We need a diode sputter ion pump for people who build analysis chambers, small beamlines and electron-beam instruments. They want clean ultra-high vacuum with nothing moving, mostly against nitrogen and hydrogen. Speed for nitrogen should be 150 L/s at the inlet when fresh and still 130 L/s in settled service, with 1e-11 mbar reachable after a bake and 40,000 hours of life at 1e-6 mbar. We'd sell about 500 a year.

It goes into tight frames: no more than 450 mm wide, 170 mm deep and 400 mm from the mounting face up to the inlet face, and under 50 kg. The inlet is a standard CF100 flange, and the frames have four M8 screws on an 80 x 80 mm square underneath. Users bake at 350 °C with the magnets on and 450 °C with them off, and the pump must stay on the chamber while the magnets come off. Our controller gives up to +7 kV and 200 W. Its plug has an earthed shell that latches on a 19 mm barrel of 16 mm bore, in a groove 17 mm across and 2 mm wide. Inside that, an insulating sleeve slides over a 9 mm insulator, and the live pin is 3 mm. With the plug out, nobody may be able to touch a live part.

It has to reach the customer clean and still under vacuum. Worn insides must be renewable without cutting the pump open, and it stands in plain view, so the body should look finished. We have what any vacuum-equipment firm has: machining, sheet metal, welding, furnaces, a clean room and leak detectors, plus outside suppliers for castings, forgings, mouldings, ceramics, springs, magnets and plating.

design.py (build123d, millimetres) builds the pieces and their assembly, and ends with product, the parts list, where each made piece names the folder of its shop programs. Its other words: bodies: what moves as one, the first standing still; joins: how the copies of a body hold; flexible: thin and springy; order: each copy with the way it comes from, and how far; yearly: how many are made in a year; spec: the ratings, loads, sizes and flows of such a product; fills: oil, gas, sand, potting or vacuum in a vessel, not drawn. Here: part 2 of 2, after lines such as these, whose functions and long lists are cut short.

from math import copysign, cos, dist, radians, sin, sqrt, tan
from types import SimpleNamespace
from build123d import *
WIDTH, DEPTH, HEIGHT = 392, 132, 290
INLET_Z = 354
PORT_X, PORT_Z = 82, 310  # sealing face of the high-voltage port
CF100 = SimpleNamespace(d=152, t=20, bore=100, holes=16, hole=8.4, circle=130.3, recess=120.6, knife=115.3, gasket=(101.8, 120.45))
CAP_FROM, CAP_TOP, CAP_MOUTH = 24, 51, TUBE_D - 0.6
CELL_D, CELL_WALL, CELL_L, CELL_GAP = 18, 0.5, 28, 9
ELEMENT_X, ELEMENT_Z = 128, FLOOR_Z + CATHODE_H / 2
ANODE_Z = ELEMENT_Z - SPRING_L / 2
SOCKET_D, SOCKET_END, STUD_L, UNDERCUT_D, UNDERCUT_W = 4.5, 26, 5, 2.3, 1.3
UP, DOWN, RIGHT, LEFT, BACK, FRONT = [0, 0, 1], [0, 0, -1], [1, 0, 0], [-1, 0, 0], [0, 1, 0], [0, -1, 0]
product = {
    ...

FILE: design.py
    "spec": {
        "size": [WIDTH, CF100.d, INLET_Z + CF100.t + CAP_TOP], "grams": 43000,
        "volts": 7000, "watts": 200,  # direct current, full power only when starting; fuse, current limit and interlock are the controller's
        "mbar": 1e-11, "bake_c": 350,  # with the cap off; 450 C with the yokes off too
        "vacuum": ["Body floor-1", "Body shell-1", "Body shell-2", "Body top-1", "Neck-1", "Inlet flange-1", "Side stub-1", "Blank flange-1", "Pinch tube-1",
                   "Inlet gasket-1", "Port gasket-1", "Feedthrough shell-1", "Sealing sleeve-1", "Feedthrough insulator-1", "Sealing cap-1",
                   "Feedthrough pin-1"],  # the envelope; all that it encloses sees vacuum too
        "loads": [{"in": "Body shell-1", "bar": -1}],
        # The pressure is absolute, and there is no outlet: the gas ends bound in the cells
        "flows": [{"of": "nitrogen", "bar": 1e-9, "in": [0, 25, INLET_Z - 5], "out": [s * ELEMENT_X, 0, ANODE_Z + CELL_D / 2], "bore": CELL_GAP - 1} for s in (1, -1)],
        "mates": [["Inlet flange-1", "CF100 flange", [0, 0, INLET_Z], UP], ["Blank flange-1", "CF100 flange", [0, 0, INLET_Z], DOWN],
                  ["Side stub-1", "CF16 flange", [PORT_X, 0, PORT_Z], RIGHT], ["Feedthrough shell-1", "CF16 flange", [PORT_X, 0, PORT_Z], LEFT],
                  ["Inlet gasket-1", "CF100 gasket"], ["Port gasket-1", "CF16 gasket"], ["Body foot-1", "M8"], ["Body foot-2", "M8"],
                  ["Contact socket-1", "high-voltage push-pull plug, 3 mm pin", [PORT_X + SOCKET_END, 0, PORT_Z], RIGHT]],
    },
}
